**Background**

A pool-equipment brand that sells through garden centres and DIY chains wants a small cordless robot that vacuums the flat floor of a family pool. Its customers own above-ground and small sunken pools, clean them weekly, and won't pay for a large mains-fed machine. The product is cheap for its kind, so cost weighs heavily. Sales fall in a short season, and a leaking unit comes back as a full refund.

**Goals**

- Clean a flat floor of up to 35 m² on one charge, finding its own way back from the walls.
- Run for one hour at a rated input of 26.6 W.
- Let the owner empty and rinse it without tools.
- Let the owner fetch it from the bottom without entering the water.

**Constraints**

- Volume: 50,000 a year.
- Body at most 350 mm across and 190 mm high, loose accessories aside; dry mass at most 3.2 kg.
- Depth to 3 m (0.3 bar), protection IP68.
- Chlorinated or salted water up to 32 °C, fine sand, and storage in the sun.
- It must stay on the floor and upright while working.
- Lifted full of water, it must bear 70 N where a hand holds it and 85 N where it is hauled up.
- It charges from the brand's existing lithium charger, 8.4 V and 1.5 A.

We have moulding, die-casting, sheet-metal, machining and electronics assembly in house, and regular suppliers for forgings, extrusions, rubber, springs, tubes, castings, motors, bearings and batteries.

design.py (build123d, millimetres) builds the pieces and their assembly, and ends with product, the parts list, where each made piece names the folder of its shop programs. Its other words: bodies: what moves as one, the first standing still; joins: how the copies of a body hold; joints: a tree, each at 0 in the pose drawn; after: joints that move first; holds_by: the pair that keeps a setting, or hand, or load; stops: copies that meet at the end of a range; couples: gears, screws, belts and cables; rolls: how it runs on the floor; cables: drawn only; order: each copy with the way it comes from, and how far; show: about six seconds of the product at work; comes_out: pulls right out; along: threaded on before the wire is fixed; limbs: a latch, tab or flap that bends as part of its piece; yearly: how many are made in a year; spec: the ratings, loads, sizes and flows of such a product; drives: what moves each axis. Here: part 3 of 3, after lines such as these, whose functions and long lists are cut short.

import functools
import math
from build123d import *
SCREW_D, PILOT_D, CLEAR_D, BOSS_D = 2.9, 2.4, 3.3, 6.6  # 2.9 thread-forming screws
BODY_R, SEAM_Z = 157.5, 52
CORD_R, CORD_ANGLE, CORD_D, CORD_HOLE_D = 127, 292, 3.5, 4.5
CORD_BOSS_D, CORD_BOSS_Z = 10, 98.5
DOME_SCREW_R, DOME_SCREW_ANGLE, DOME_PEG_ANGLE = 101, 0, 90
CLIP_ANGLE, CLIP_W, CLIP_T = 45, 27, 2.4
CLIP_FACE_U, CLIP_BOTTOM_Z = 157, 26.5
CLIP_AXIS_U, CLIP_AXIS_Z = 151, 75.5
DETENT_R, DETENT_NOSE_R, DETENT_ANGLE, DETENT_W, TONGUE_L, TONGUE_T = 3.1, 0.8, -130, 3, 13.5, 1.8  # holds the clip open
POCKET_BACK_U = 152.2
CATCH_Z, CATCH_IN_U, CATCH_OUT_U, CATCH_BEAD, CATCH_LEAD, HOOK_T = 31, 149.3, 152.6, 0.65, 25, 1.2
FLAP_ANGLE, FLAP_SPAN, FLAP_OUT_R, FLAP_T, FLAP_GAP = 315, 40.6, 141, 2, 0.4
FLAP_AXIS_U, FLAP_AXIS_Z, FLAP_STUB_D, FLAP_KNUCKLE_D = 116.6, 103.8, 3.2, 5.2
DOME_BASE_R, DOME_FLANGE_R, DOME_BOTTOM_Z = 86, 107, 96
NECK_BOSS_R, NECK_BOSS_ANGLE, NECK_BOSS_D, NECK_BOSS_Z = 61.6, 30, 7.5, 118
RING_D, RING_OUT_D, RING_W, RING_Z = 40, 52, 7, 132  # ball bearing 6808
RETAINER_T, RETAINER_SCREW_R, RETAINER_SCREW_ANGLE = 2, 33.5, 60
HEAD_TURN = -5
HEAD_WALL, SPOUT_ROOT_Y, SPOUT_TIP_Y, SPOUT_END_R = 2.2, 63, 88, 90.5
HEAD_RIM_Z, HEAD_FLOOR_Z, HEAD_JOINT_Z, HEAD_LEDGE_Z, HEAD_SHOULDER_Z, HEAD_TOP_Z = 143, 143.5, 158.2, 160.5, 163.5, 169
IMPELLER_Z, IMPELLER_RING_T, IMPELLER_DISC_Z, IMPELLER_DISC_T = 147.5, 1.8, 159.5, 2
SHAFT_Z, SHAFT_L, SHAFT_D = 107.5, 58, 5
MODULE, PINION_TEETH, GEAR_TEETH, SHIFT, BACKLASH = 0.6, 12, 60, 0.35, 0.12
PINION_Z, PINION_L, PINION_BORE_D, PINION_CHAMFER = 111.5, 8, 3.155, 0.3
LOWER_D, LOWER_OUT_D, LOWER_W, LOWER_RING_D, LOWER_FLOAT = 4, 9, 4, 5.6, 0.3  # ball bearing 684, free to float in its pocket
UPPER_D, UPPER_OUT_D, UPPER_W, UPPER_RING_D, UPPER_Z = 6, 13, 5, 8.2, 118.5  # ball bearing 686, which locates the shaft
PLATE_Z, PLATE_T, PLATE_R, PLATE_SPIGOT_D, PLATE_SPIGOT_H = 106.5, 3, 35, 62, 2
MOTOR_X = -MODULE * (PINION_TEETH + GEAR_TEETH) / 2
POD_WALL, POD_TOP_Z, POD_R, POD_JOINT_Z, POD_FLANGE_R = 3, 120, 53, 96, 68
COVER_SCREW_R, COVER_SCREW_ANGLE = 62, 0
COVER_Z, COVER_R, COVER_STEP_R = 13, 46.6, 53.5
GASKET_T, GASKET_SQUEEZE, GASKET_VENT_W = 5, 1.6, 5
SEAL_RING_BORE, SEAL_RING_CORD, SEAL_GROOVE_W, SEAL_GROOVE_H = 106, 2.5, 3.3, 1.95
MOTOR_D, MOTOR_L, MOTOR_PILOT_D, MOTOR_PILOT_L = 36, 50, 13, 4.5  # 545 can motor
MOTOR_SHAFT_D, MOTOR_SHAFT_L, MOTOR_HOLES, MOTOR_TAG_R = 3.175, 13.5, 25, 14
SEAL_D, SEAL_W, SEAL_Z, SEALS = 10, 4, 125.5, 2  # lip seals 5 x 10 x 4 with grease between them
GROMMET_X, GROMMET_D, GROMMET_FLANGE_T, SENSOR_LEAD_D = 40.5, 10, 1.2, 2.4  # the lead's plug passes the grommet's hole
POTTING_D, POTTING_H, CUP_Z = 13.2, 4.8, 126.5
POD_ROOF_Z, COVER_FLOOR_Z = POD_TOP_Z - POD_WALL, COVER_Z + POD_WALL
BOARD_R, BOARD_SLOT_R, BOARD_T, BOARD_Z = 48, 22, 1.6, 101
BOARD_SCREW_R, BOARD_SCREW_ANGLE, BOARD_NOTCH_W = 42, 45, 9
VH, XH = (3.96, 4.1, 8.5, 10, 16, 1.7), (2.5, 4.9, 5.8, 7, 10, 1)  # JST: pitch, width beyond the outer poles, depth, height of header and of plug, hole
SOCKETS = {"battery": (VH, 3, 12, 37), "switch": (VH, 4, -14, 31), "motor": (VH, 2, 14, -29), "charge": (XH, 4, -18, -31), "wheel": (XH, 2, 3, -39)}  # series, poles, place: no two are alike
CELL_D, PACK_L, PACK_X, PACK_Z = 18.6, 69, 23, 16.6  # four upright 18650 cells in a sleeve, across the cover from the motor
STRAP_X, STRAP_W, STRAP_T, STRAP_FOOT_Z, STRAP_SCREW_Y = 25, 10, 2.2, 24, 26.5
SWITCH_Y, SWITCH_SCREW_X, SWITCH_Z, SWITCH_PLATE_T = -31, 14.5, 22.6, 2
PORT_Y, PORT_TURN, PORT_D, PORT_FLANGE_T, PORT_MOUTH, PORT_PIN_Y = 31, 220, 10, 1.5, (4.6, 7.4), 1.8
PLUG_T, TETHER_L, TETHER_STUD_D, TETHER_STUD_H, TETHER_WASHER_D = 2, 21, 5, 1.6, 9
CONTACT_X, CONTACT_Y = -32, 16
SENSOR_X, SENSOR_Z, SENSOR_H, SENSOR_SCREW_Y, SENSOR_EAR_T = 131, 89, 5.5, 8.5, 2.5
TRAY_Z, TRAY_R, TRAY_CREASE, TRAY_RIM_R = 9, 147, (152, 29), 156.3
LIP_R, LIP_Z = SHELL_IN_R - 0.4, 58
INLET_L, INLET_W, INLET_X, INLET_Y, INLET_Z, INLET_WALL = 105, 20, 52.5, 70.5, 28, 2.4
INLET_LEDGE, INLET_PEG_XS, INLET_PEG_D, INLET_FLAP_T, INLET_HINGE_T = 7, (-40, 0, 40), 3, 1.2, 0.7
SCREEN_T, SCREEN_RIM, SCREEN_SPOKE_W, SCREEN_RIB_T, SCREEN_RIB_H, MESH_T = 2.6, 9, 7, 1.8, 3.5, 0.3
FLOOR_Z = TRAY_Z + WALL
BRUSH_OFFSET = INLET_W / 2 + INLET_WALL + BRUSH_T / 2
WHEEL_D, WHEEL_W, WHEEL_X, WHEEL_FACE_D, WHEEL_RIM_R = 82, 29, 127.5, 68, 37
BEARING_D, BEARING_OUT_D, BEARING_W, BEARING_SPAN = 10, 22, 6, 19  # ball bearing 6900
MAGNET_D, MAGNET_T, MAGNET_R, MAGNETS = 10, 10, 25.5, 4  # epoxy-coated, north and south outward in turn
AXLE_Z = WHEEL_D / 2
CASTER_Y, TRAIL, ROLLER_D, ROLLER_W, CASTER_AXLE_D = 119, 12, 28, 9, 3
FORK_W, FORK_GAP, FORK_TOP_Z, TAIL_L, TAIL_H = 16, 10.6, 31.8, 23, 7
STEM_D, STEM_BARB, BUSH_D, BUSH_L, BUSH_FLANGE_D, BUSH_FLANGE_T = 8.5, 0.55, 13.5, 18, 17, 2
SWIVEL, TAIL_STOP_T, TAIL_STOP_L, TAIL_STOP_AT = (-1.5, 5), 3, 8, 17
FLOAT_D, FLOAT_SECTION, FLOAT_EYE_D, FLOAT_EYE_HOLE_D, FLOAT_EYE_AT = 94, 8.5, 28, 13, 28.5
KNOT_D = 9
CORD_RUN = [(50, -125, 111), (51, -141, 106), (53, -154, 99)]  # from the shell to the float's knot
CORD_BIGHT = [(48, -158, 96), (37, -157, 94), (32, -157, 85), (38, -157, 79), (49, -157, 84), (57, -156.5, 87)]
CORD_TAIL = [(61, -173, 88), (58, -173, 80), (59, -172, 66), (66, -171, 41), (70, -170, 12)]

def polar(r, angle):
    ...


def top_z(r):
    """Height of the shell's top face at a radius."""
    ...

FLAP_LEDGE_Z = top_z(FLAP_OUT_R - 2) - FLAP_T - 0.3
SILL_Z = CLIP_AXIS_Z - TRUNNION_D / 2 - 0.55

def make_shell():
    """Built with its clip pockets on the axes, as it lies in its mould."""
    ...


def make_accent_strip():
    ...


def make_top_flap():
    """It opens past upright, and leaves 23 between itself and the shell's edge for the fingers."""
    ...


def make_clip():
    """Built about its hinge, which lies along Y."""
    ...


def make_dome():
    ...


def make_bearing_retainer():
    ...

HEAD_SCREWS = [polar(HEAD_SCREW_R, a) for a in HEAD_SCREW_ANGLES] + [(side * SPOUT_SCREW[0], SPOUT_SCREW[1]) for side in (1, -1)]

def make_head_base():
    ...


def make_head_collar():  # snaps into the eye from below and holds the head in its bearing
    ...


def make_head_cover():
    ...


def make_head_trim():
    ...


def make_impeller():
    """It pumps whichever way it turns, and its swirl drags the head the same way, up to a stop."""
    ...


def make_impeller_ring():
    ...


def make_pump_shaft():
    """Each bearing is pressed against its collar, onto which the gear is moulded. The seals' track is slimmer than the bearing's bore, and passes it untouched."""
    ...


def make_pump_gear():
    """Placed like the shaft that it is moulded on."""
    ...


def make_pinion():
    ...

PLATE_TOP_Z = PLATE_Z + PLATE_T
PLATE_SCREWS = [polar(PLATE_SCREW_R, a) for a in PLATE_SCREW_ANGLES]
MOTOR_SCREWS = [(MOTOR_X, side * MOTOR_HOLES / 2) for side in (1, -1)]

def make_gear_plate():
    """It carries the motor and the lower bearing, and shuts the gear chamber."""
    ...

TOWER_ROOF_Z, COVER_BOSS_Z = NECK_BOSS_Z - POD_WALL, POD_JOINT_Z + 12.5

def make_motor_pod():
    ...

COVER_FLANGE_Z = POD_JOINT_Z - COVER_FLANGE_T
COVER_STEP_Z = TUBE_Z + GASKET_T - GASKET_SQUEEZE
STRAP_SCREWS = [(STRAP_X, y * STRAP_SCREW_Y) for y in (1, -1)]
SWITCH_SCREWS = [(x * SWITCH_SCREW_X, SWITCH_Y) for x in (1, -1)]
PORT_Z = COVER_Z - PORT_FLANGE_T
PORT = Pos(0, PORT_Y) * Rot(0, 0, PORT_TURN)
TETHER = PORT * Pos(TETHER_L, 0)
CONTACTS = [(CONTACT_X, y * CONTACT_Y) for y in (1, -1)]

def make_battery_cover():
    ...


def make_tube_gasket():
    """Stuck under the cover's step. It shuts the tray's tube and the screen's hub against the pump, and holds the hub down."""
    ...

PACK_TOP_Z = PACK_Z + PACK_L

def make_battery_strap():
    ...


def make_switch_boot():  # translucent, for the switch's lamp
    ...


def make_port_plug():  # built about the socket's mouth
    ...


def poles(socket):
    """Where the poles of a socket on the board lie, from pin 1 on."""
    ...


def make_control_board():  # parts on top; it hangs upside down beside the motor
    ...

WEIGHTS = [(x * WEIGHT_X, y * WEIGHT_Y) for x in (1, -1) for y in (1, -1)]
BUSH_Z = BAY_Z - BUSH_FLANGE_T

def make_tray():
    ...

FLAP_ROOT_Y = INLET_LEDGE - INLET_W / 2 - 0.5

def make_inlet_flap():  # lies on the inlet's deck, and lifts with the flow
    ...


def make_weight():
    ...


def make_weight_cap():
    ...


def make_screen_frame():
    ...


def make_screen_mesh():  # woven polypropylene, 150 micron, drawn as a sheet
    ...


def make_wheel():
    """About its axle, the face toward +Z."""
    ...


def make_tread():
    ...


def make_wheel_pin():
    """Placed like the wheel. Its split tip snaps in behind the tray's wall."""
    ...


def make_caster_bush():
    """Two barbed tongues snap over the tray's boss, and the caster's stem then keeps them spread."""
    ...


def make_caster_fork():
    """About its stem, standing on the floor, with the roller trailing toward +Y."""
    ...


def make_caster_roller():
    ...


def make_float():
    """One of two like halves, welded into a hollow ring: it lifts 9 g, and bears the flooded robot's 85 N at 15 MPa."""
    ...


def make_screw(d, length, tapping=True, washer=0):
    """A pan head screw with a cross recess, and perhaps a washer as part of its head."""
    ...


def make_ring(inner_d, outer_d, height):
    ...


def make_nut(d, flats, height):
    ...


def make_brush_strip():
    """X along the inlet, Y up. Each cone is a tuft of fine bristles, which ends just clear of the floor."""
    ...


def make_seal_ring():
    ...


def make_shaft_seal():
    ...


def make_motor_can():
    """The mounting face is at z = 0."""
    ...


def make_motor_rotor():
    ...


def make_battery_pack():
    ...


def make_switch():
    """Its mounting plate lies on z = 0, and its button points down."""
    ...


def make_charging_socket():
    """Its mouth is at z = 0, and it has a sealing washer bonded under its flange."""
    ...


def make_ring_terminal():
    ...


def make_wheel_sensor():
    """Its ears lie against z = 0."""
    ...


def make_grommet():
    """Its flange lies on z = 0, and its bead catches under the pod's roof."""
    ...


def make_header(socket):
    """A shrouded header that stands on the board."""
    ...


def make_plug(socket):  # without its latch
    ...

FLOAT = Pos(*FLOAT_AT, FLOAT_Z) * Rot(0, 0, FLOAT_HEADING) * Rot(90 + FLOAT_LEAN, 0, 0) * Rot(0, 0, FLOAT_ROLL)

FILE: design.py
def make_cord():  # tied short; its 3.5 m of free length are left out
    """Knotted under the shell, and tied to the float through its eye."""
    hole, r = polar(CORD_R, CORD_ANGLE), CORD_D / 2
    stopper = (*hole, CORD_BOSS_Z - math.sqrt(KNOT_D ** 2 - CORD_HOLE_D ** 2) / 2 - 0.05)
    knot = (FLOAT * Pos(0, (FLOAT_D + KNOT_D) / 2, 0)).position
    near, far = FLOAT_EYE_AT + FLOAT_EYE_HOLE_D / 2, FLOAT_D / 2
    turn = FLOAT * Pos(0, (near + far) / 2) * Rot(0, 90, 0) * RectangleRounded(FLOAT_SECTION + CORD_D - 0.1, far - near + CORD_D - 0.1, r + 1.5, mode=Mode.PRIVATE).wire()
    rise = Edge.make_line(stopper, (*hole, top_z(CORD_R)))
    run = Edge.make_spline([rise @ 1, *map(Vector, CORD_RUN), knot], [rise % 1, knot - Vector(CORD_RUN[-1])])
    bight, tail = [Edge.make_spline([knot, *map(Vector, way)]) for way in (CORD_BIGHT, CORD_TAIL)]
    with BuildPart() as cord:
        with Locations(stopper, knot):
            Sphere(KNOT_D / 2)
        for path in (Wire([rise, run]), turn, bight, tail):
            with BuildSketch(Plane(path @ 0, z_dir=path % 0)):
                Circle(r)
            sweep(path=path)
    return cord.part


# ---------------------------------------------------------------- where things stand

FLIP = Rot(180, 0, 0)
TURNS = [Rot(0, 0, a) for a in (0, 180)]
HEAD = Rot(0, 0, HEAD_TURN)
ROTOR = Rot(0, 0, 159)
AXLES = [turn * Pos(WHEEL_X, 0, AXLE_Z) * Rot(0, 90, 0) for turn in TURNS]
CASTERS = [turn * Pos(0, CASTER_Y) for turn in TURNS]
ROLLER = Pos(0, TRAIL, ROLLER_D / 2) * Rot(0, 90, 0)
CLIP_ANGLES = [CLIP_ANGLE + 90 * k for k in range(4)]
BOARD_FACE_Z = BOARD_Z - BOARD_T
ON_BOARD = {name: Pos(x, y, BOARD_FACE_Z) * FLIP for name, (_, _, x, y) in SOCKETS.items()}


def circle_of(r, count, start, z):
    return [Pos(*polar(r, start + 360 * k / count), z) for k in range(count)]


def at(place, *point):
    return [round(v, 2) for v in (place * Pos(*point)).position]


def copies(name, first, last=None):
    return [f"{name}-{k}" for k in (range(1, first + 1) if last is None else range(first, last + 1))]


if __name__ == "__main__":
    short_screw, screw, long_screw = [make_screw(SCREW_D, length) for length in (8, 9.5, 13)]
    assembly = Compound(children=[
        Location() * make_tray(),  # Tray-1
        *[Pos(x, y, FLOOR_Z) * make_weight() for x, y in WEIGHTS],  # Weight
        *[Pos(x, y, FLOOR_Z) * make_weight_cap() for x, y in WEIGHTS],  # Weight cap
        *[turn * Pos(INLET_X, INLET_Y, INLET_Z) * make_inlet_flap() for turn in TURNS],  # Inlet flap
        *[turn * Pos(INLET_X, INLET_Y + y, TRAY_Z) * Rot(90, 0, 0) * make_brush_strip() for turn in TURNS for y in (BRUSH_OFFSET, -BRUSH_OFFSET)],  # Brush strip
        Pos(0, 0, LIP_Z) * make_screen_frame(),  # Screen frame-1
        Pos(0, 0, LIP_Z - MESH_T) * make_screen_mesh(),  # Screen mesh-1
        *[axle * make_wheel() for axle in AXLES],  # Wheel
        *[axle * make_tread() for axle in AXLES],  # Tread
        *[axle * make_wheel_pin() for axle in AXLES],  # Wheel pin
        *[axle * Pos(0, 0, z) * make_ring(BEARING_D, BEARING_D + 3.8, BEARING_W) for axle in AXLES for z in (0, BEARING_SPAN)],  # Wheel bearing inner ring
        *[axle * Pos(0, 0, z) * make_ring(BEARING_D + 3.9, BEARING_OUT_D, BEARING_W) for axle in AXLES for z in (0, BEARING_SPAN)],  # Wheel bearing outer ring
        *[AXLES[0] * place * make_ring(0, MAGNET_D, MAGNET_T) for place in circle_of(MAGNET_R, MAGNETS, 0, 0.5)],  # Magnet
        *[caster * Pos(0, 0, BUSH_Z) * make_caster_bush() for caster in CASTERS],  # Caster bush
        *[caster * make_caster_fork() for caster in CASTERS],  # Caster fork
        *[caster * ROLLER * make_caster_roller() for caster in CASTERS],  # Caster roller
        *[caster * ROLLER * Pos(0, 0, -FORK_W / 2) * make_ring(0, CASTER_AXLE_D, FORK_W) for caster in CASTERS],  # Caster axle
        Rot(0, 0, CLIP_ANGLE) * make_shell(),  # Shell-1
        *[Rot(0, 0, 90 * k) * make_accent_strip() for k in range(4)],  # Accent strip
        Rot(0, 0, FLAP_ANGLE) * make_top_flap(),  # Top flap-1
        *[Rot(0, 0, a) * Pos(CLIP_AXIS_U, 0, CLIP_AXIS_Z) * make_clip() for a in CLIP_ANGLES],  # Clip
        Location() * make_dome(),  # Dome-1
        *[place * FLIP * screw for place in circle_of(DOME_SCREW_R, 6, DOME_SCREW_ANGLE, DOME_BOTTOM_Z)],  # Dome screw
        Pos(0, 0, RING_Z) * make_ring(RING_D + 3.9, RING_OUT_D, RING_W),  # Head bearing outer ring-1
        Pos(0, 0, RING_Z) * make_ring(RING_D, RING_D + 3.8, RING_W),  # Head bearing inner ring-1

        Pos(0, 0, RING_Z - RETAINER_T) * make_bearing_retainer(),  # Bearing retainer-1
        *[place * FLIP * short_screw for place in circle_of(RETAINER_SCREW_R, 3, RETAINER_SCREW_ANGLE, RING_Z - RETAINER_T)],  # Retainer screw
        HEAD * make_head_base(),  # Head base-1
        HEAD * make_head_collar(),  # Head collar-1
        HEAD * make_head_cover(),  # Head cover-1
        *[HEAD * Pos(x, y, HEAD_LEDGE_Z) * screw for x, y in HEAD_SCREWS],  # Head screw
        HEAD * make_head_trim(),  # Head trim-1
        ROTOR * make_impeller(),  # Impeller-1
        ROTOR * Pos(0, 0, IMPELLER_Z) * make_impeller_ring(),  # Impeller ring-1
        ROTOR * Pos(0, 0, SHAFT_Z) * make_pump_shaft(),  # Pump shaft-1
        ROTOR * Pos(0, 0, SHAFT_Z) * make_pump_gear(),  # Pump gear-1
        Pos(0, 0, UPPER_Z) * make_ring(UPPER_D, UPPER_RING_D, UPPER_W),  # Upper bearing inner ring-1
        Pos(0, 0, UPPER_Z) * make_ring(UPPER_RING_D + 0.1, UPPER_OUT_D, UPPER_W),  # Upper bearing outer ring-1
        Pos(0, 0, SHAFT_Z) * make_ring(LOWER_D, LOWER_RING_D, LOWER_W),  # Lower bearing inner ring-1
        Pos(0, 0, SHAFT_Z) * make_ring(LOWER_RING_D + 0.1, LOWER_OUT_D, LOWER_W),  # Lower bearing outer ring-1
        Location() * make_gear_plate(),  # Gear plate-1
        *[Pos(x, y, PLATE_Z) * FLIP * screw for x, y in PLATE_SCREWS],  # Plate screw
        Pos(MOTOR_X, 0, PINION_Z) * make_pinion(),  # Pinion-1
        Location() * make_motor_pod(),  # Motor pod-1
        *[place * FLIP * long_screw for place in circle_of(NECK_BOSS_R, 6, NECK_BOSS_ANGLE, TOWER_ROOF_Z)],  # Pod screw
        *[Pos(0, 0, SEAL_Z + k * SEAL_W) * make_shaft_seal() for k in range(SEALS)],  # Shaft seal
        Pos(MOTOR_X, 0, PLATE_Z) * make_motor_can(),  # Motor can-1
        Pos(MOTOR_X, 0, PLATE_Z) * make_motor_rotor(),  # Motor rotor-1
        *[Pos(x, y, PLATE_TOP_Z) * make_screw(3, 6, False) for x, y in MOTOR_SCREWS],  # Motor screw
        Pos(GROMMET_X, 0, POD_TOP_Z) * make_grommet(),  # Sensor grommet-1
        Pos(GROMMET_X, 0, POD_TOP_Z + GROMMET_FLANGE_T) * make_ring(SENSOR_LEAD_D, POTTING_D, POTTING_H),  # Potting-1
        Pos(SENSOR_X, 0, SENSOR_Z + SENSOR_H) * make_wheel_sensor(),  # Wheel sensor-1
        *[Pos(SENSOR_X, y, SENSOR_Z + SENSOR_H - SENSOR_EAR_T) * FLIP * screw for y in (SENSOR_SCREW_Y, -SENSOR_SCREW_Y)],  # Sensor screw
        Pos(0, 0, BOARD_Z) * FLIP * make_control_board(),  # Control board-1
        *[place * FLIP * short_screw for place in circle_of(BOARD_SCREW_R, 4, BOARD_SCREW_ANGLE, BOARD_FACE_Z)],  # Board screw
        ON_BOARD["motor"] * make_header("motor"),  # Power header-1
        ON_BOARD["motor"] * make_plug("motor"),  # Power plug-1
        ON_BOARD["wheel"] * make_header("wheel"),  # Signal header-1
        ON_BOARD["wheel"] * make_plug("wheel"),  # Signal plug-1
        ON_BOARD["battery"] * make_header("battery"),  # Battery header-1
        ON_BOARD["battery"] * make_plug("battery"),  # Battery plug-1
        ON_BOARD["switch"] * make_header("switch"),  # Switch header-1
        ON_BOARD["switch"] * make_plug("switch"),  # Switch plug-1
        ON_BOARD["charge"] * make_header("charge"),  # Charge header-1
        ON_BOARD["charge"] * make_plug("charge"),  # Charge plug-1
        Location() * make_battery_cover(),  # Battery cover-1
        Pos(0, 0, POD_JOINT_Z - SEAL_GROOVE_H / 2) * make_seal_ring(),  # Cover seal ring-1
        *[place * FLIP * long_screw for place in circle_of(COVER_SCREW_R, 6, COVER_SCREW_ANGLE, COVER_FLANGE_Z)],  # Cover screw
        Pos(0, 0, COVER_STEP_Z - GASKET_T) * make_tube_gasket(),  # Tube gasket-1
        Pos(PACK_X, 0, PACK_Z) * make_battery_pack(),  # Battery pack-1
        Pos(STRAP_X, 0) * Rot(0, 0, 90) * make_battery_strap(),  # Battery strap-1
        *[Pos(x, y, STRAP_FOOT_Z + STRAP_T) * short_screw for x, y in STRAP_SCREWS],  # Strap screw
        Pos(0, SWITCH_Y) * make_switch_boot(),  # Switch boot-1
        Pos(0, SWITCH_Y, SWITCH_Z) * make_switch(),  # Switch-1
        *[Pos(x, y, SWITCH_Z + SWITCH_PLATE_T) * short_screw for x, y in SWITCH_SCREWS],  # Switch screw
        PORT * Pos(0, 0, PORT_Z) * make_charging_socket(),  # Charging socket-1
        Pos(0, PORT_Y, COVER_FLOOR_Z) * make_nut(PORT_D, 16, 5),  # Socket nut-1
        PORT * Pos(0, 0, PORT_Z) * make_port_plug(),  # Port plug-1
        TETHER * Pos(0, 0, PORT_Z - TETHER_STUD_H) * FLIP * make_screw(SCREW_D, 8, True, TETHER_WASHER_D),  # Tether screw-1
        *[Pos(x, y, COVER_Z) * FLIP * make_screw(3, 8, False) for x, y in CONTACTS],  # Water contact
        *[Pos(x, y, COVER_FLOOR_Z) * make_ring_terminal() for x, y in CONTACTS],  # Contact terminal
        *[Pos(x, y, COVER_FLOOR_Z + 0.5) * make_nut(3, 5.5, 4) for x, y in CONTACTS],  # Contact nut
        Location() * make_cord(),  # Cord-1
        *[FLOAT * Rot(0, turn, 0) * make_float() for turn in (0, 180)],  # Float
    ])

# ---------------------------------------------------------------- the product

GREY, NAVY, BLUE, WHITE = "#a9b2ad plastic", "#161b5c plastic", "#24387f plastic", "white plastic"
POM = "acetal (POM)"
MADE = {
    "Tray": ("PC", "clear"), "Weight": ("stainless steel 304", "stainless steel"), "Weight cap": ("ABS", GREY), "Inlet flap": ("silicone", "grey rubber"),
    "Screen frame": ("PP-GF30", GREY), "Screen mesh": ("PP", "#7d8482 plastic"), "Wheel": ("ASA", GREY), "Tread": ("TPE", NAVY), "Wheel pin": (POM, GREY),
    "Caster bush": (POM, WHITE), "Caster fork": (POM, GREY), "Caster roller": (POM, GREY),
    "Shell": ("ASA", GREY), "Accent strip": ("ASA", NAVY), "Top flap": ("ASA", GREY), "Clip": (POM, GREY), "Dome": ("PC", "clear"), "Bearing retainer": (POM, WHITE),
    "Head base": ("PC", "clear"), "Head collar": (POM, WHITE), "Head cover": ("PC", "clear"), "Head trim": ("PC", "clear"),
    "Impeller": ("PP-GF30", BLUE), "Impeller ring": ("PP-GF30", BLUE), "Pump shaft": ("stainless steel 316", "stainless steel"),
    "Pump gear": (POM, WHITE), "Pinion": ("brass C360", "brass"), "Gear plate": ("zinc", "zinc"),
    "Motor pod": ("ABS", BLUE), "Battery cover": ("ABS", BLUE), "Battery strap": ("ABS", "black plastic"), "Switch boot": ("silicone", "clear"), "Port plug": ("silicone", "black rubber"),
    "Tube gasket": ("foam", "black rubber"), "Control board": ("FR4", "green plastic"), "Float": ("PP", NAVY),
}


def unit(name, material, finish, grams, **more):
    return {"bought": name, "material": material, "finish": finish, "grams": grams, **more}


def thread(male, d, pitch, start, end):
    return {"male": male, "d": d, "pitch": pitch, "from": start, "to": end}


def tapping(length):
    return {"bought": f"TAPPING {SCREW_D}x{length}", "material": "stainless steel 316", "finish": "stainless steel"}


MOTOR = "brushed DC motor 545 with cooling fan and built-in 100 C thermal protector, 7.4 V 27 W, 6400 rpm, 0.024 N m"
WHEEL_BEARING = "plastic ball bearing 6900, 10 x 22 x 6, acetal rings and glass balls"
HEAD_BEARING = "plastic ball bearing 6808, 40 x 52 x 7, acetal rings and glass balls"
CONNECTORS = {"Power": "motor", "Signal": "wheel", "Battery": "battery", "Switch": "switch", "Charge": "charge"}
BOUGHT = {
    "Wheel bearing inner ring": unit(WHEEL_BEARING, POM, WHITE, 0.7), "Wheel bearing outer ring": unit(WHEEL_BEARING, POM, WHITE, 1.7),
    "Head bearing inner ring": unit(HEAD_BEARING, POM, WHITE, 2.5), "Head bearing outer ring": unit(HEAD_BEARING, POM, WHITE, 5.5),
    "Magnet": {"bought": f"MAGNET {MAGNET_D}x{MAGNET_T}"},
    **{f"{end} bearing {ring} ring": {"bought": f"BEARING {size}"} for end, size in (("Upper", 686), ("Lower", 684)) for ring in ("inner", "outer")},
    "Caster axle": unit(f"pin {CASTER_AXLE_D} x {FORK_W}, knurled at one end", "stainless steel 316", "stainless steel", 0.9),  # drawn without its knurl
    "Brush strip": unit("strip brush 105 x 12, two rows of 0.2 nylon bristle tufts in a rubber spine", "TPE", "black rubber", 2),
    "Dome screw": tapping(9.5), "Head screw": tapping(9.5), "Plate screw": tapping(9.5), "Sensor screw": tapping(9.5), "Pod screw": tapping(13), "Cover screw": tapping(13),
    "Retainer screw": tapping(8), "Board screw": tapping(8), "Strap screw": tapping(8), "Switch screw": tapping(8),
    "Tether screw": unit(f"washer head tapping screw {SCREW_D} x 8, cross recess", "stainless steel 316", "stainless steel", 0.7, threads=[thread(True, SCREW_D, -1.1, [0, 0, 0], [0, 0, -8])]),
    "Motor screw": unit("pan head screw M3x6, cross recess, with a locking patch", "steel", "zinc steel", 0.6, threads=[thread(True, 3, 0.5, [0, 0, 0], [0, 0, -6])]),
    "Water contact": unit("pan head sealing screw M3x8, cross recess, with O-ring under the head", "stainless steel 316", "stainless steel", 0.8, threads=[thread(True, 3, 0.5, [0, 0, 0], [0, 0, -8])]),
    "Contact terminal": unit("ring terminal M3, tinned", "brass C260", "tin", 0.15),
    "Contact nut": {"bought": "ISO10511 M3", "material": "stainless steel 316", "finish": "stainless steel"}, "Socket nut": {"bought": "ISO4035 M10x0.75"},
    "Shaft seal": unit(f"radial shaft seal {SHAFT_D} x {SEAL_D} x {SEAL_W}, FKM, stainless spring", "rubber FKM", "black rubber", 0.4),
    "Cover seal ring": {"bought": f"ORING {SEAL_RING_BORE}x{SEAL_RING_CORD}", "material": "silicone", "finish": "red rubber"},
    "Motor can": unit(MOTOR, "steel", "zinc steel", 115, threads=[thread(False, 3, 0.5, [0, y, 0], [0, y, -5.5]) for y in (MOTOR_HOLES / 2, -MOTOR_HOLES / 2)]),
    "Motor rotor": unit(MOTOR, "steel", "steel", 60),
    "Sensor grommet": unit(f"cable grommet {GROMMET_D} x {SENSOR_LEAD_D}, slit at one side", "silicone", "black rubber", 0.6),
    "Potting": unit("two-part polyurethane potting resin", "resin", "black plastic", 0.8),
    "Wheel sensor": unit("potted reed sensor IP68, flange mount, with lead and plug", "ABS", "black plastic", 4),
    **{f"{name} header": unit(f"JST VH header B{SOCKETS[socket][1]}P-VH, 10 A" if SOCKETS[socket][0] is VH else f"JST XH header B{SOCKETS[socket][1]}B-XH-A, 3 A", "PA6", WHITE, 0.6) for name, socket in CONNECTORS.items()},
    **{f"{name} plug": unit(f"JST VH latching plug VHR-{SOCKETS[socket][1]}N, 10 A" if SOCKETS[socket][0] is VH else f"JST XH plug XHP-{SOCKETS[socket][1]}, 3 A", "PA6", WHITE, 0.9) for name, socket in CONNECTORS.items()},
    "Battery pack": unit("lithium battery pack 2S2P 18650, 7.4 V 5000 mAh, with protection board, and thermistor on a third wire", "PVC", "#2f74c9 plastic", 190),
    "Switch": unit("latching push switch with LED lamp, 10 A, 15 N to press", "PA6", "black plastic", 8),
    "Charging socket": unit("sealed two-pin charging socket IP68, 3 A", "PA6", "black plastic", 4, threads=[thread(True, PORT_D, 0.75, [0, 0, PORT_FLANGE_T], [0, 0, 13])]),
    "Cord": unit("braided polypropylene cord 3.5 mm, floating", "fabric", "white fabric", 4),
}
PIECES = {**{name: {"folder": name.lower().replace(" ", "_"), "material": material, "finish": finish} for name, (material, finish) in MADE.items()}, **BOUGHT}
CLIP_OPEN, CLIP_HELD, FLAP_OPEN, HOOK_BEND, TONGUE_BEND = 92, 84, 108.5, 6.5, 3.5
HOOK_ROOT_U = CLIP_FACE_U - CLIP_T - 0.5
TONGUE = [(CLIP_AXIS_U - 1, DETENT_W / 2 - TONGUE_L, SILL_Z - TONGUE_T - 0.3), (BODY_R, DETENT_W / 2 + 0.5, SILL_Z + 0.3)]
UP, DOWN = [0, 0, 1], [0, 0, -1]
X_AXIS = [1, 0, 0]


def radial(angle):
    return [round(v, 4) for v in (*polar(1, angle), 0)]


def put(names, way=UP, travel=30):
    return {"put": [names] if isinstance(names, str) else names, "from": way, "travel": travel}


def group(name, first, *steps):
    return {"group": name, "steps": [{"put": [first] if isinstance(first, str) else first}, *steps]}


def hinge(name, on, point, axis, **more):
    return {"name": name, "type": "hinge", "on": on, "moves": name, "at": point, "axis": axis, **more}


def pairs(first, second, how):
    """Joins copy by copy, or many copies to one."""
    return [[a, second if isinstance(second, str) else second[k], how] for k, a in enumerate(first)]


def lead(d, finish, *corners, bend=3.6):
    """A cable on the upper body, straight between corners that are rounded to bend x d."""
    points = [Vector(c) for c in corners]
    ways = [(b - a).normalized() for a, b in zip(points, points[1:])]
    through = [(points[0], ways[0])]
    for corner, before, after in zip(points[1:], ways, ways[1:]):
        reach = bend * d * math.tan(math.radians(before.get_angle(after) / 2))
        through += [(corner - before * reach, before), (corner + after * reach, after)]
    through.append((points[-1], ways[-1]))
    return {"d": d, "finish": finish, "through": [["upper", [round(v, 2) for v in p], [round(v, 3) for v in w]] for p, w in through]}


def wire(socket, pin, d, colour, drop, *corners):
    """One wire from a pin of a plug on the board, first straight down to the height drop. A corner's x of None is the pin's."""
    (x, y), height = poles(socket)[pin - 1], SOCKETS[socket][0][4]
    return lead(d, f"{colour} rubber", (x, y, BOARD_FACE_Z - height), (x, y, drop), *[(x if u is None else u, v, w) for u, v, w in corners])


def onto(end, high):
    """The last two corners of a wire that comes down on its terminal from a height."""
    return (*end[:2], high), tuple(end)


THICK, THIN = 1.8, 1.2
TAG_Y, TAG_Z, SWITCH_TAG_Z, SENSOR_LEAD_Z = MOTOR_TAG_R + 6.3, PLATE_Z - MOTOR_L - 1.6, SWITCH_Z + 20, SENSOR_Z + SENSOR_H / 2
PACK_WIRES = [(1, THICK, "red"), (2, THIN, "yellow"), (3, THICK, "black")]
SWITCH_WIRES = [(1, THIN, "black", (-3, -4), 47.5), (2, THIN, "blue", (-3, 4), 47.5), (3, THICK, "red", (3, -4), 51.5), (4, THICK, "red", (3, 4), 51.5)]
# One rail: 7.4 V from the 2S2P pack, 3.6 A running (soft start), on 18 AWG wire and JST VH plugs. No two plugs are alike.
# Pack > 5 A fuse > push switch > H-bridge > motor > H-bridge > shunt > pack. The switch is the stop: it cuts the motor and the 5 V regulator.
# A jammed pump draws 8 A or more: the controller cuts it at 5.5 A, and behind that stand the fuse and the motor's thermal protector.
# 5 V, 10 mA: controller, the two water contacts and the reed sensor over the magnet wheel. It works the switch's lamp: steady, or blinking for a flat pack or a jam.
# When the wheel's pulses end, the controller reverses the pump, and its swirl swings the head to the other stop. There is no brake and no encoder.
# It slows the pump when the pack's thermistor reads 45 C, stops it at 55 C, and sleeps with the lamp off after a run.
# The charger's 8.4 V, 1.5 A reaches the pack from the socket through an ideal diode and a 3 A fuse.
# Each wire into the battery cover has a loop, so that on the bench the cover can be lifted 75 mm and unplugged.
CABLES = [
    *[wire("battery", pin, d, colour, 36, (None, 23.8, 36), (None, 23.8, 93), (None, 10, 93), (None, 10, PACK_TOP_Z)) for pin, d, colour in PACK_WIRES],
    *[wire("switch", pin, d, colour, 22, (None, 0, 22), (None, 0, high), *onto((x, SWITCH_Y + y, SWITCH_TAG_Z), high)) for pin, d, colour, (x, y), high in SWITCH_WIRES],
    wire("motor", 1, THICK, "red", 68, *onto((MOTOR_X, -TAG_Y, TAG_Z), 68)),
    wire("motor", 2, THICK, "black", 64, (-1, SOCKETS["motor"][3], 64), (-1, TAG_Y, 64), *onto((MOTOR_X, TAG_Y, TAG_Z), 64)),
    *[wire("charge", pin, THIN, colour, 29, (x, -18, 29), (x, 2 * side, 29), (x, 2 * side, 50), *onto((CONTACT_X + 5.35, side * CONTACT_Y, COVER_FLOOR_Z + 7), 50))
      for pin, colour, x, side in ((1, "white", -33, 1), (2, "black", -30.5, -1))],
    *[wire("charge", pin, THIN, colour, 33, (None, y, 33), (x, y + 10, 33), (x, 8, 33), (x, 8, 52), *onto(at(PORT, 0, side * PORT_PIN_Y, PORT_Z + 17), 52))
      for pin, colour, x, y, side in ((3, "black", -4, -17, -1), (4, "red", -1.5, -18.5, 1))],
    lead(SENSOR_LEAD_D, "black rubber", (SENSOR_X - 11.5, 0, SENSOR_LEAD_Z), (81, 0, SENSOR_LEAD_Z), (59.5, 0, 119), (57.5, 0, 134.6), (GROMMET_X, 0, 134.6), (GROMMET_X, 0, 92), (38, -24, 92), (26, -36, 80),
         *onto((*SOCKETS["wheel"][2:], BOARD_FACE_Z - XH[4]), 80), bend=3.3),
]

HEADERS, PLUGS = [[f"{name} {half}-1" for name in CONNECTORS] for half in ("header", "plug")]
BODIES = {
    "tray": ["Tray-1"],
    "upper": ["Shell-1", *copies("Accent strip", 4), "Dome-1", *copies("Dome screw", 6), "Head bearing outer ring-1", "Bearing retainer-1", *copies("Retainer screw", 3),
              "Motor pod-1", *copies("Pod screw", 6), *copies("Shaft seal", SEALS), "Upper bearing outer ring-1", "Lower bearing outer ring-1", "Gear plate-1", *copies("Plate screw", 4),
              "Motor can-1", *copies("Motor screw", 2), "Sensor grommet-1", "Potting-1", "Wheel sensor-1", *copies("Sensor screw", 2),
              "Control board-1", *copies("Board screw", 4), *HEADERS, *PLUGS,
              "Battery cover-1", "Cover seal ring-1", *copies("Cover screw", 6), "Tube gasket-1", "Battery pack-1", "Battery strap-1", *copies("Strap screw", 2),
              "Switch boot-1", "Switch-1", *copies("Switch screw", 2), "Charging socket-1", "Socket nut-1", "Port plug-1", "Tether screw-1",
              *copies("Water contact", 2), *copies("Contact terminal", 2), *copies("Contact nut", 2), "Cord-1", *copies("Float", 2)],
    "impeller": ["Impeller-1", "Impeller ring-1", "Pump shaft-1", "Pump gear-1", "Upper bearing inner ring-1", "Lower bearing inner ring-1"],
    "motor rotor": ["Motor rotor-1", "Pinion-1"],
    "head": ["Head base-1", "Head bearing inner ring-1", "Head collar-1", "Head cover-1", *copies("Head screw", 5), "Head trim-1"],
    "right wheel": ["Wheel-1", "Tread-1", *copies("Wheel bearing outer ring", 1, 2), *copies("Magnet", MAGNETS)],
    "left wheel": ["Wheel-2", "Tread-2", *copies("Wheel bearing outer ring", 3, 4)],
    "rear caster": ["Caster fork-1", "Caster axle-1"], "front caster": ["Caster fork-2", "Caster axle-2"],
    "rear roller": ["Caster roller-1"], "front roller": ["Caster roller-2"],
    "top flap": ["Top flap-1"],
    **{f"clip {k}": [f"Clip-{k}"] for k in (1, 2, 3, 4)},
}
ALL_CLIPS = lambda angle: {f"clip {k}": angle for k in (1, 2, 3, 4)}
FLOW = lambda on: {"inlet flap 1": on * 45, "inlet flap 2": on * 45}
ALL_CATCHES = lambda on: {f"{limb} {k}": on * bend for limb, bend in (("hook", HOOK_BEND), ("detent", TONGUE_BEND)) for k in (1, 2, 3, 4)}
AHEAD, ASTERN = -HEAD_TURN, -180 - HEAD_TURN  # where the head lies against its stops
SIDES = list(zip((1, 2), ("right", "left"), ("rear", "front"), AXLES, CASTERS))

ORDER = [
    {"put": ["Tray-1"]},
    put(copies("Weight", 4), UP, 60), put(copies("Weight cap", 4), UP, 60), put(copies("Inlet flap", 2), UP, 45), put(copies("Brush strip", 4), DOWN, 15),
    put(copies("Caster bush", 2), DOWN, 45),
    *[step for k, side, end, axle, caster in SIDES for out in [radial(180 * (k - 1))] for inward in [radial(180 * k)] for step in (
        group(f"{end} caster", f"Caster fork-{k}", put(f"Caster roller-{k}", DOWN), put(f"Caster axle-{k}", X_AXIS, 20)),
        put(f"@{end} caster", DOWN, 60),
        group(f"{side} wheel", f"Wheel-{k}", {"put": [f"Tread-{k}"], "in_place": "poured"},  # injected over the wheel in a mould
              put([f"Wheel bearing {ring} ring-{2 * k - 1}" for ring in ("inner", "outer")], inward, 12), put([f"Wheel bearing {ring} ring-{2 * k}" for ring in ("inner", "outer")], out, 16),
              *[put(copies("Magnet", MAGNETS), inward, 8)] * (k == 1)),
        put(f"@{side} wheel", out, 40), put(f"Wheel pin-{k}", out, 55))],
    group("screen", "Screen frame-1", put("Screen mesh-1", DOWN, 10)), put("@screen", UP, 40),
    group("battery", "Battery cover-1",
          put("Charging socket-1", DOWN, 22), put("Socket nut-1", UP, 90), put(copies("Water contact", 2), DOWN, 12), put(copies("Contact terminal", 2), UP, 90), put(copies("Contact nut", 2), UP, 90),
          put("Switch boot-1", UP, 90), put("Switch-1", UP, 90), put(copies("Switch screw", 2), UP, 90),
          put("Battery pack-1", UP, 90), put("Battery strap-1", UP, 90), put(copies("Strap screw", 2), UP, 90),
          put("Port plug-1", DOWN, 12), put("Tether screw-1", DOWN, 15), put("Tube gasket-1", DOWN, 65), put("Cover seal ring-1", UP, 10)),
    group("pump", "Motor pod-1",  # shut and leak-tested on the bench
          put(["Upper bearing inner ring-1", "Upper bearing outer ring-1"], DOWN, 30),
          group("spindle", "Pump shaft-1", put("Pump gear-1", DOWN, 12),  # injected over the shaft in a mould
                put(["Lower bearing inner ring-1", "Lower bearing outer ring-1"], DOWN, 8)),
          put("@spindle", DOWN, 75), *[put(seal, UP, 45) for seal in copies("Shaft seal", SEALS)],
          group("motor", ["Motor can-1", "Motor rotor-1"], put("Pinion-1", UP, 12), put("Gear plate-1", UP, 18), put(copies("Motor screw", 2), UP, 15)),
          put("@motor", DOWN, 30), put(copies("Plate screw", 4), DOWN, 25),
          group("board", "Control board-1", put(HEADERS, DOWN, 10)), put("@board", DOWN, 60), put(copies("Board screw", 4), DOWN, 20),
          put("Sensor grommet-1", UP, 15), {"put": ["Potting-1"], "in_place": "poured"},  # the sensor's plug has gone through the hole, and the grommet round its lead
          put(PLUGS, DOWN, 15), put("@battery", DOWN, 75), put(copies("Cover screw", 6), DOWN, 90)),  # each plug comes on its lead, and goes in with the cover held off
    group("upper", "Shell-1",
          put(copies("Accent strip", 4), UP, 15), put("Top flap-1", UP, 15),
          put("Dome-1", DOWN, 100), put(copies("Dome screw", 6), DOWN, 60),
          put(["Head bearing outer ring-1", "Head bearing inner ring-1"], DOWN, 95), put("Bearing retainer-1", DOWN, 95), put(copies("Retainer screw", 3), DOWN, 95),
          put("Head base-1", UP, 20), put("Head collar-1", DOWN, 100),
          put("@pump", DOWN, 120), put(copies("Pod screw", 6), DOWN, 110), put("Wheel sensor-1", DOWN, 50), put(copies("Sensor screw", 2), DOWN, 50),  # the sensor comes with the pump, on its lead
          group("impeller", "Impeller-1", put("Impeller ring-1", DOWN, 6)), put("@impeller", UP, 25),
          put("Head cover-1", UP, 30), put(copies("Head screw", 5), UP, 20), put("Head trim-1", UP, 15)),
    put("@upper", UP, 100), *[put(f"Clip-{k + 1}", radial(a), 20) for k, a in enumerate(CLIP_ANGLES)],
    group("float", "Float-1", put("Float-2", [round(v, 4) for v in -Plane(FLOAT).z_dir], 10)), put("@float", [0, -1, 0], 30), {"put": ["Cord-1"], "in_place": "tied"},
]

product = {
    "name": "Cordless pool floor robot",
    "yearly": 50000,
    "pieces": PIECES,
    "bodies": BODIES,
    "joins": [
        *pairs(copies("Weight cap", 4), "Tray-1", "glue"), *pairs(copies("Inlet flap", 2), "Tray-1", "snap"), *pairs(copies("Brush strip", 4), "Tray-1", "press"),
        *pairs(copies("Caster bush", 2), "Tray-1", "snap"), *pairs(copies("Wheel pin", 2), "Tray-1", "snap"),
        *pairs(copies("Caster axle", 2), copies("Caster fork", 2), "press"), *pairs(copies("Caster fork", 2), copies("Caster bush", 2), "snap"),
        *pairs(copies("Tread", 2), copies("Wheel", 2), "overmould"), *pairs(copies("Magnet", MAGNETS), "Wheel-1", "glue"),
        ["Float-2", "Float-1", "weld"], ["Cord-1", "Float-1", "tie"], ["Cord-1", "Shell-1", "tie"], ["Screen mesh-1", "Screen frame-1", "weld"], ["Screen frame-1", "Tray-1", "rests"],
        *pairs(copies("Accent strip", 4), "Shell-1", "glue"), *pairs(copies("Clip", 4), "Shell-1", "snap"), ["Top flap-1", "Shell-1", "snap"],
        ["Head collar-1", "Head base-1", "snap"], ["Head trim-1", "Head cover-1", "snap"],
        ["Impeller-1", "Pump shaft-1", "rests"],  # it slips onto the flat that drives it, and suction keeps it down
        ["Impeller ring-1", "Impeller-1", "weld"], ["Pump gear-1", "Pump shaft-1", "overmould"], ["Pinion-1", "Motor rotor-1", "press"],
        *pairs(["Upper bearing inner ring-1", "Lower bearing inner ring-1"], "Pump shaft-1", "press"), ["Upper bearing outer ring-1", "Motor pod-1", "press"],
        *pairs(copies("Shaft seal", SEALS), "Motor pod-1", "press"), ["Sensor grommet-1", "Motor pod-1", "press"], ["Potting-1", "Motor pod-1", "glue"],
        ["Port plug-1", "Charging socket-1", "press"], ["Tube gasket-1", "Battery cover-1", "glue"],
        *pairs(HEADERS, "Control board-1", "solder"), *pairs(PLUGS, HEADERS, "press"),  # pushed in until they latch
    ],
    "joints": [
        *[joint for k, side, end, axle, caster in SIDES for joint in (
            hinge(f"{side} wheel", "tray", at(axle, 0, 0, WHEEL_W / 2), X_AXIS),
            hinge(f"{end} caster", "tray", at(caster, 0, 0, BUSH_Z + BUSH_L / 2), UP, range=list(SWIVEL), holds_by="load"),
            hinge(f"{end} roller", f"{end} caster", at(caster * ROLLER, 0, 0, 0), X_AXIS))],
        {"name": "upper", "type": "slide", "on": "tray", "moves": "upper", "at": [0, 0, SEAM_Z], "axis": UP, "range": [0, 70], "comes_out": True, "holds_by": "hand", "after": ALL_CLIPS(CLIP_HELD)},
        hinge("impeller", "upper", [0, 0, UPPER_Z], UP), hinge("motor rotor", "upper", [MOTOR_X, 0, PLATE_Z], UP),
        hinge("head", "upper", [0, 0, RING_Z + RING_W / 2], UP, range=[ASTERN, AHEAD], holds_by="load"),  # the swirl holds it against the stop toward which the impeller turns
        hinge("top flap", "upper", [*polar(FLAP_AXIS_U, FLAP_ANGLE), FLAP_AXIS_Z], radial(FLAP_ANGLE - 90), range=[0, FLAP_OPEN], holds_by="hand"),
        *[hinge(f"clip {k + 1}", "upper", [*polar(CLIP_AXIS_U, a), CLIP_AXIS_Z], radial(a - 90), range=[0, CLIP_OPEN], holds_by=[f"Clip-{k + 1}", "Tray-1"], after={f"hook {k + 1}": HOOK_BEND, f"detent {k + 1}": TONGUE_BEND})
          for k, a in enumerate(CLIP_ANGLES)],
    ],
    "stops": [
        *[{"joint": "head", "at": end, "between": ["Head base-1", "Dome-1"]} for end in (ASTERN, AHEAD)],
        *[{"joint": f"{end} caster", "at": angle, "between": [f"Caster fork-{k}", "Tray-1"]} for k, side, end, *_ in SIDES for angle in SWIVEL],
        *[{"joint": "top flap", "at": end, "between": ["Top flap-1", "Shell-1"]} for end in (0, FLAP_OPEN)],
        *[{"joint": f"clip {k}", "at": CLIP_OPEN, "between": [f"Clip-{k}", "Shell-1"]} for k in (1, 2, 3, 4)],
        {"joint": "upper", "at": 0, "between": ["Shell-1", "Tray-1"]},
    ],
    "limbs": [
        *[{"name": f"inlet flap {k + 1}", "of": f"Inlet flap-{k + 1}", "box": [[-INLET_L, FLAP_ROOT_Y, -0.1], [INLET_L, INLET_W, 3]],
           "at": at(TURNS[k], INLET_X, INLET_Y + FLAP_ROOT_Y, INLET_Z + INLET_FLAP_T / 2), "axis": radial(180 * k), "range": [0, 50]} for k in (0, 1)],
        *[{"name": f"hook {k + 1}", "of": f"Clip-{k + 1}", "box": [[-10, -CLIP_W, CATCH_Z - CLIP_AXIS_Z - 3], [HOOK_ROOT_U - CLIP_AXIS_U, CLIP_W, CATCH_Z - CLIP_AXIS_Z + 2]],
           "at": [*polar(HOOK_ROOT_U, a), CATCH_Z - HOOK_T / 2], "axis": radial(a - 90), "range": [0, HOOK_BEND]} for k, a in enumerate(CLIP_ANGLES)],
        *[{"name": f"detent {k + 1}", "of": "Shell-1", "box": [[f(pair) for pair in zip(*[at(Rot(0, 0, a - CLIP_ANGLE), *corner) for corner in TONGUE])] for f in (min, max)],
           "at": at(Rot(0, 0, a), POCKET_BACK_U + 1, TONGUE[0][1], SILL_Z - TONGUE_T / 2), "axis": radial(a + 180), "range": [0, TONGUE_BEND]} for k, a in enumerate(CLIP_ANGLES)],
    ],
    "couples": [{"follows": "motor rotor", "drive": "impeller", "ratio": -GEAR_TEETH / PINION_TEETH, "between": ["Pinion-1", "Pump gear-1"]}],
    "drives": [{"joint": "impeller", "by": ["Motor can-1", "Motor rotor-1"], "rated": 0.114, "peak": 0.25, "speed": 7680}],  # 1280 rpm: about 1.1 L/s and 1.7 N of thrust
    "rolls": {"along": [0, 1, 0], "wheels": [["right wheel", "Tread-1"], ["left wheel", "Tread-2"], ["rear roller", "Caster roller-1"], ["front roller", "Caster roller-2"]]},
    "cables": CABLES,
    "order": ORDER,
    "show": [
        {"move": {"impeller": 180, "head": AHEAD, **FLOW(1)}, "seconds": 0.2, "steady": True},
        {"move": {"impeller": 1260, "roll": -260, "front caster": SWIVEL[1], "rear caster": SWIVEL[0]}, "seconds": 1.2, "steady": True},
        {"move": FLOW(0), "seconds": 0.2},
        {"move": {"impeller": 540, "head": ASTERN, **FLOW(1)}, "seconds": 0.8, "steady": True},
        {"move": {"impeller": -540, "roll": 0, "front caster": -SWIVEL[0]}, "seconds": 1.2, "steady": True},
        {"move": {**FLOW(0), **ALL_CATCHES(1)}, "seconds": 0.2},
        {"move": {"top flap": FLAP_OPEN - 5, **ALL_CLIPS(CLIP_HELD)}, "seconds": 0.9},
        {"move": ALL_CATCHES(0), "seconds": 0.1},
        {"move": {"upper": 65}, "seconds": 1},
    ],
    "spec": {"size": [315, None, 170], "grams": 2850, "volts": 7.4, "watts": 26.6, "ip": 68, "run_hours": 1,
             "flows": [{"of": "water", "bar": 0.05, "in": [INLET_X, INLET_Y + 3, TRAY_Z + 3], "out": at(HEAD, 0, SPOUT_END_R - 6, 156), "open": {"inlet flap 1": 45}, "bore": 5}],
             "loads": [{"in": "Motor pod-1", "bar": 0.3}, {"on": "Shell-1", "newtons": 70, "way": UP, "at": [*polar(FLAP_OUT_R + 2, FLAP_ANGLE), FLAP_LEDGE_Z]},
                       {"on": "Shell-1", "newtons": 85, "way": UP, "at": [*polar(CORD_R + CORD_HOLE_D / 2, CORD_ANGLE), CORD_BOSS_Z]}]},  # lifted full of water, by the handhold and by the cord
}
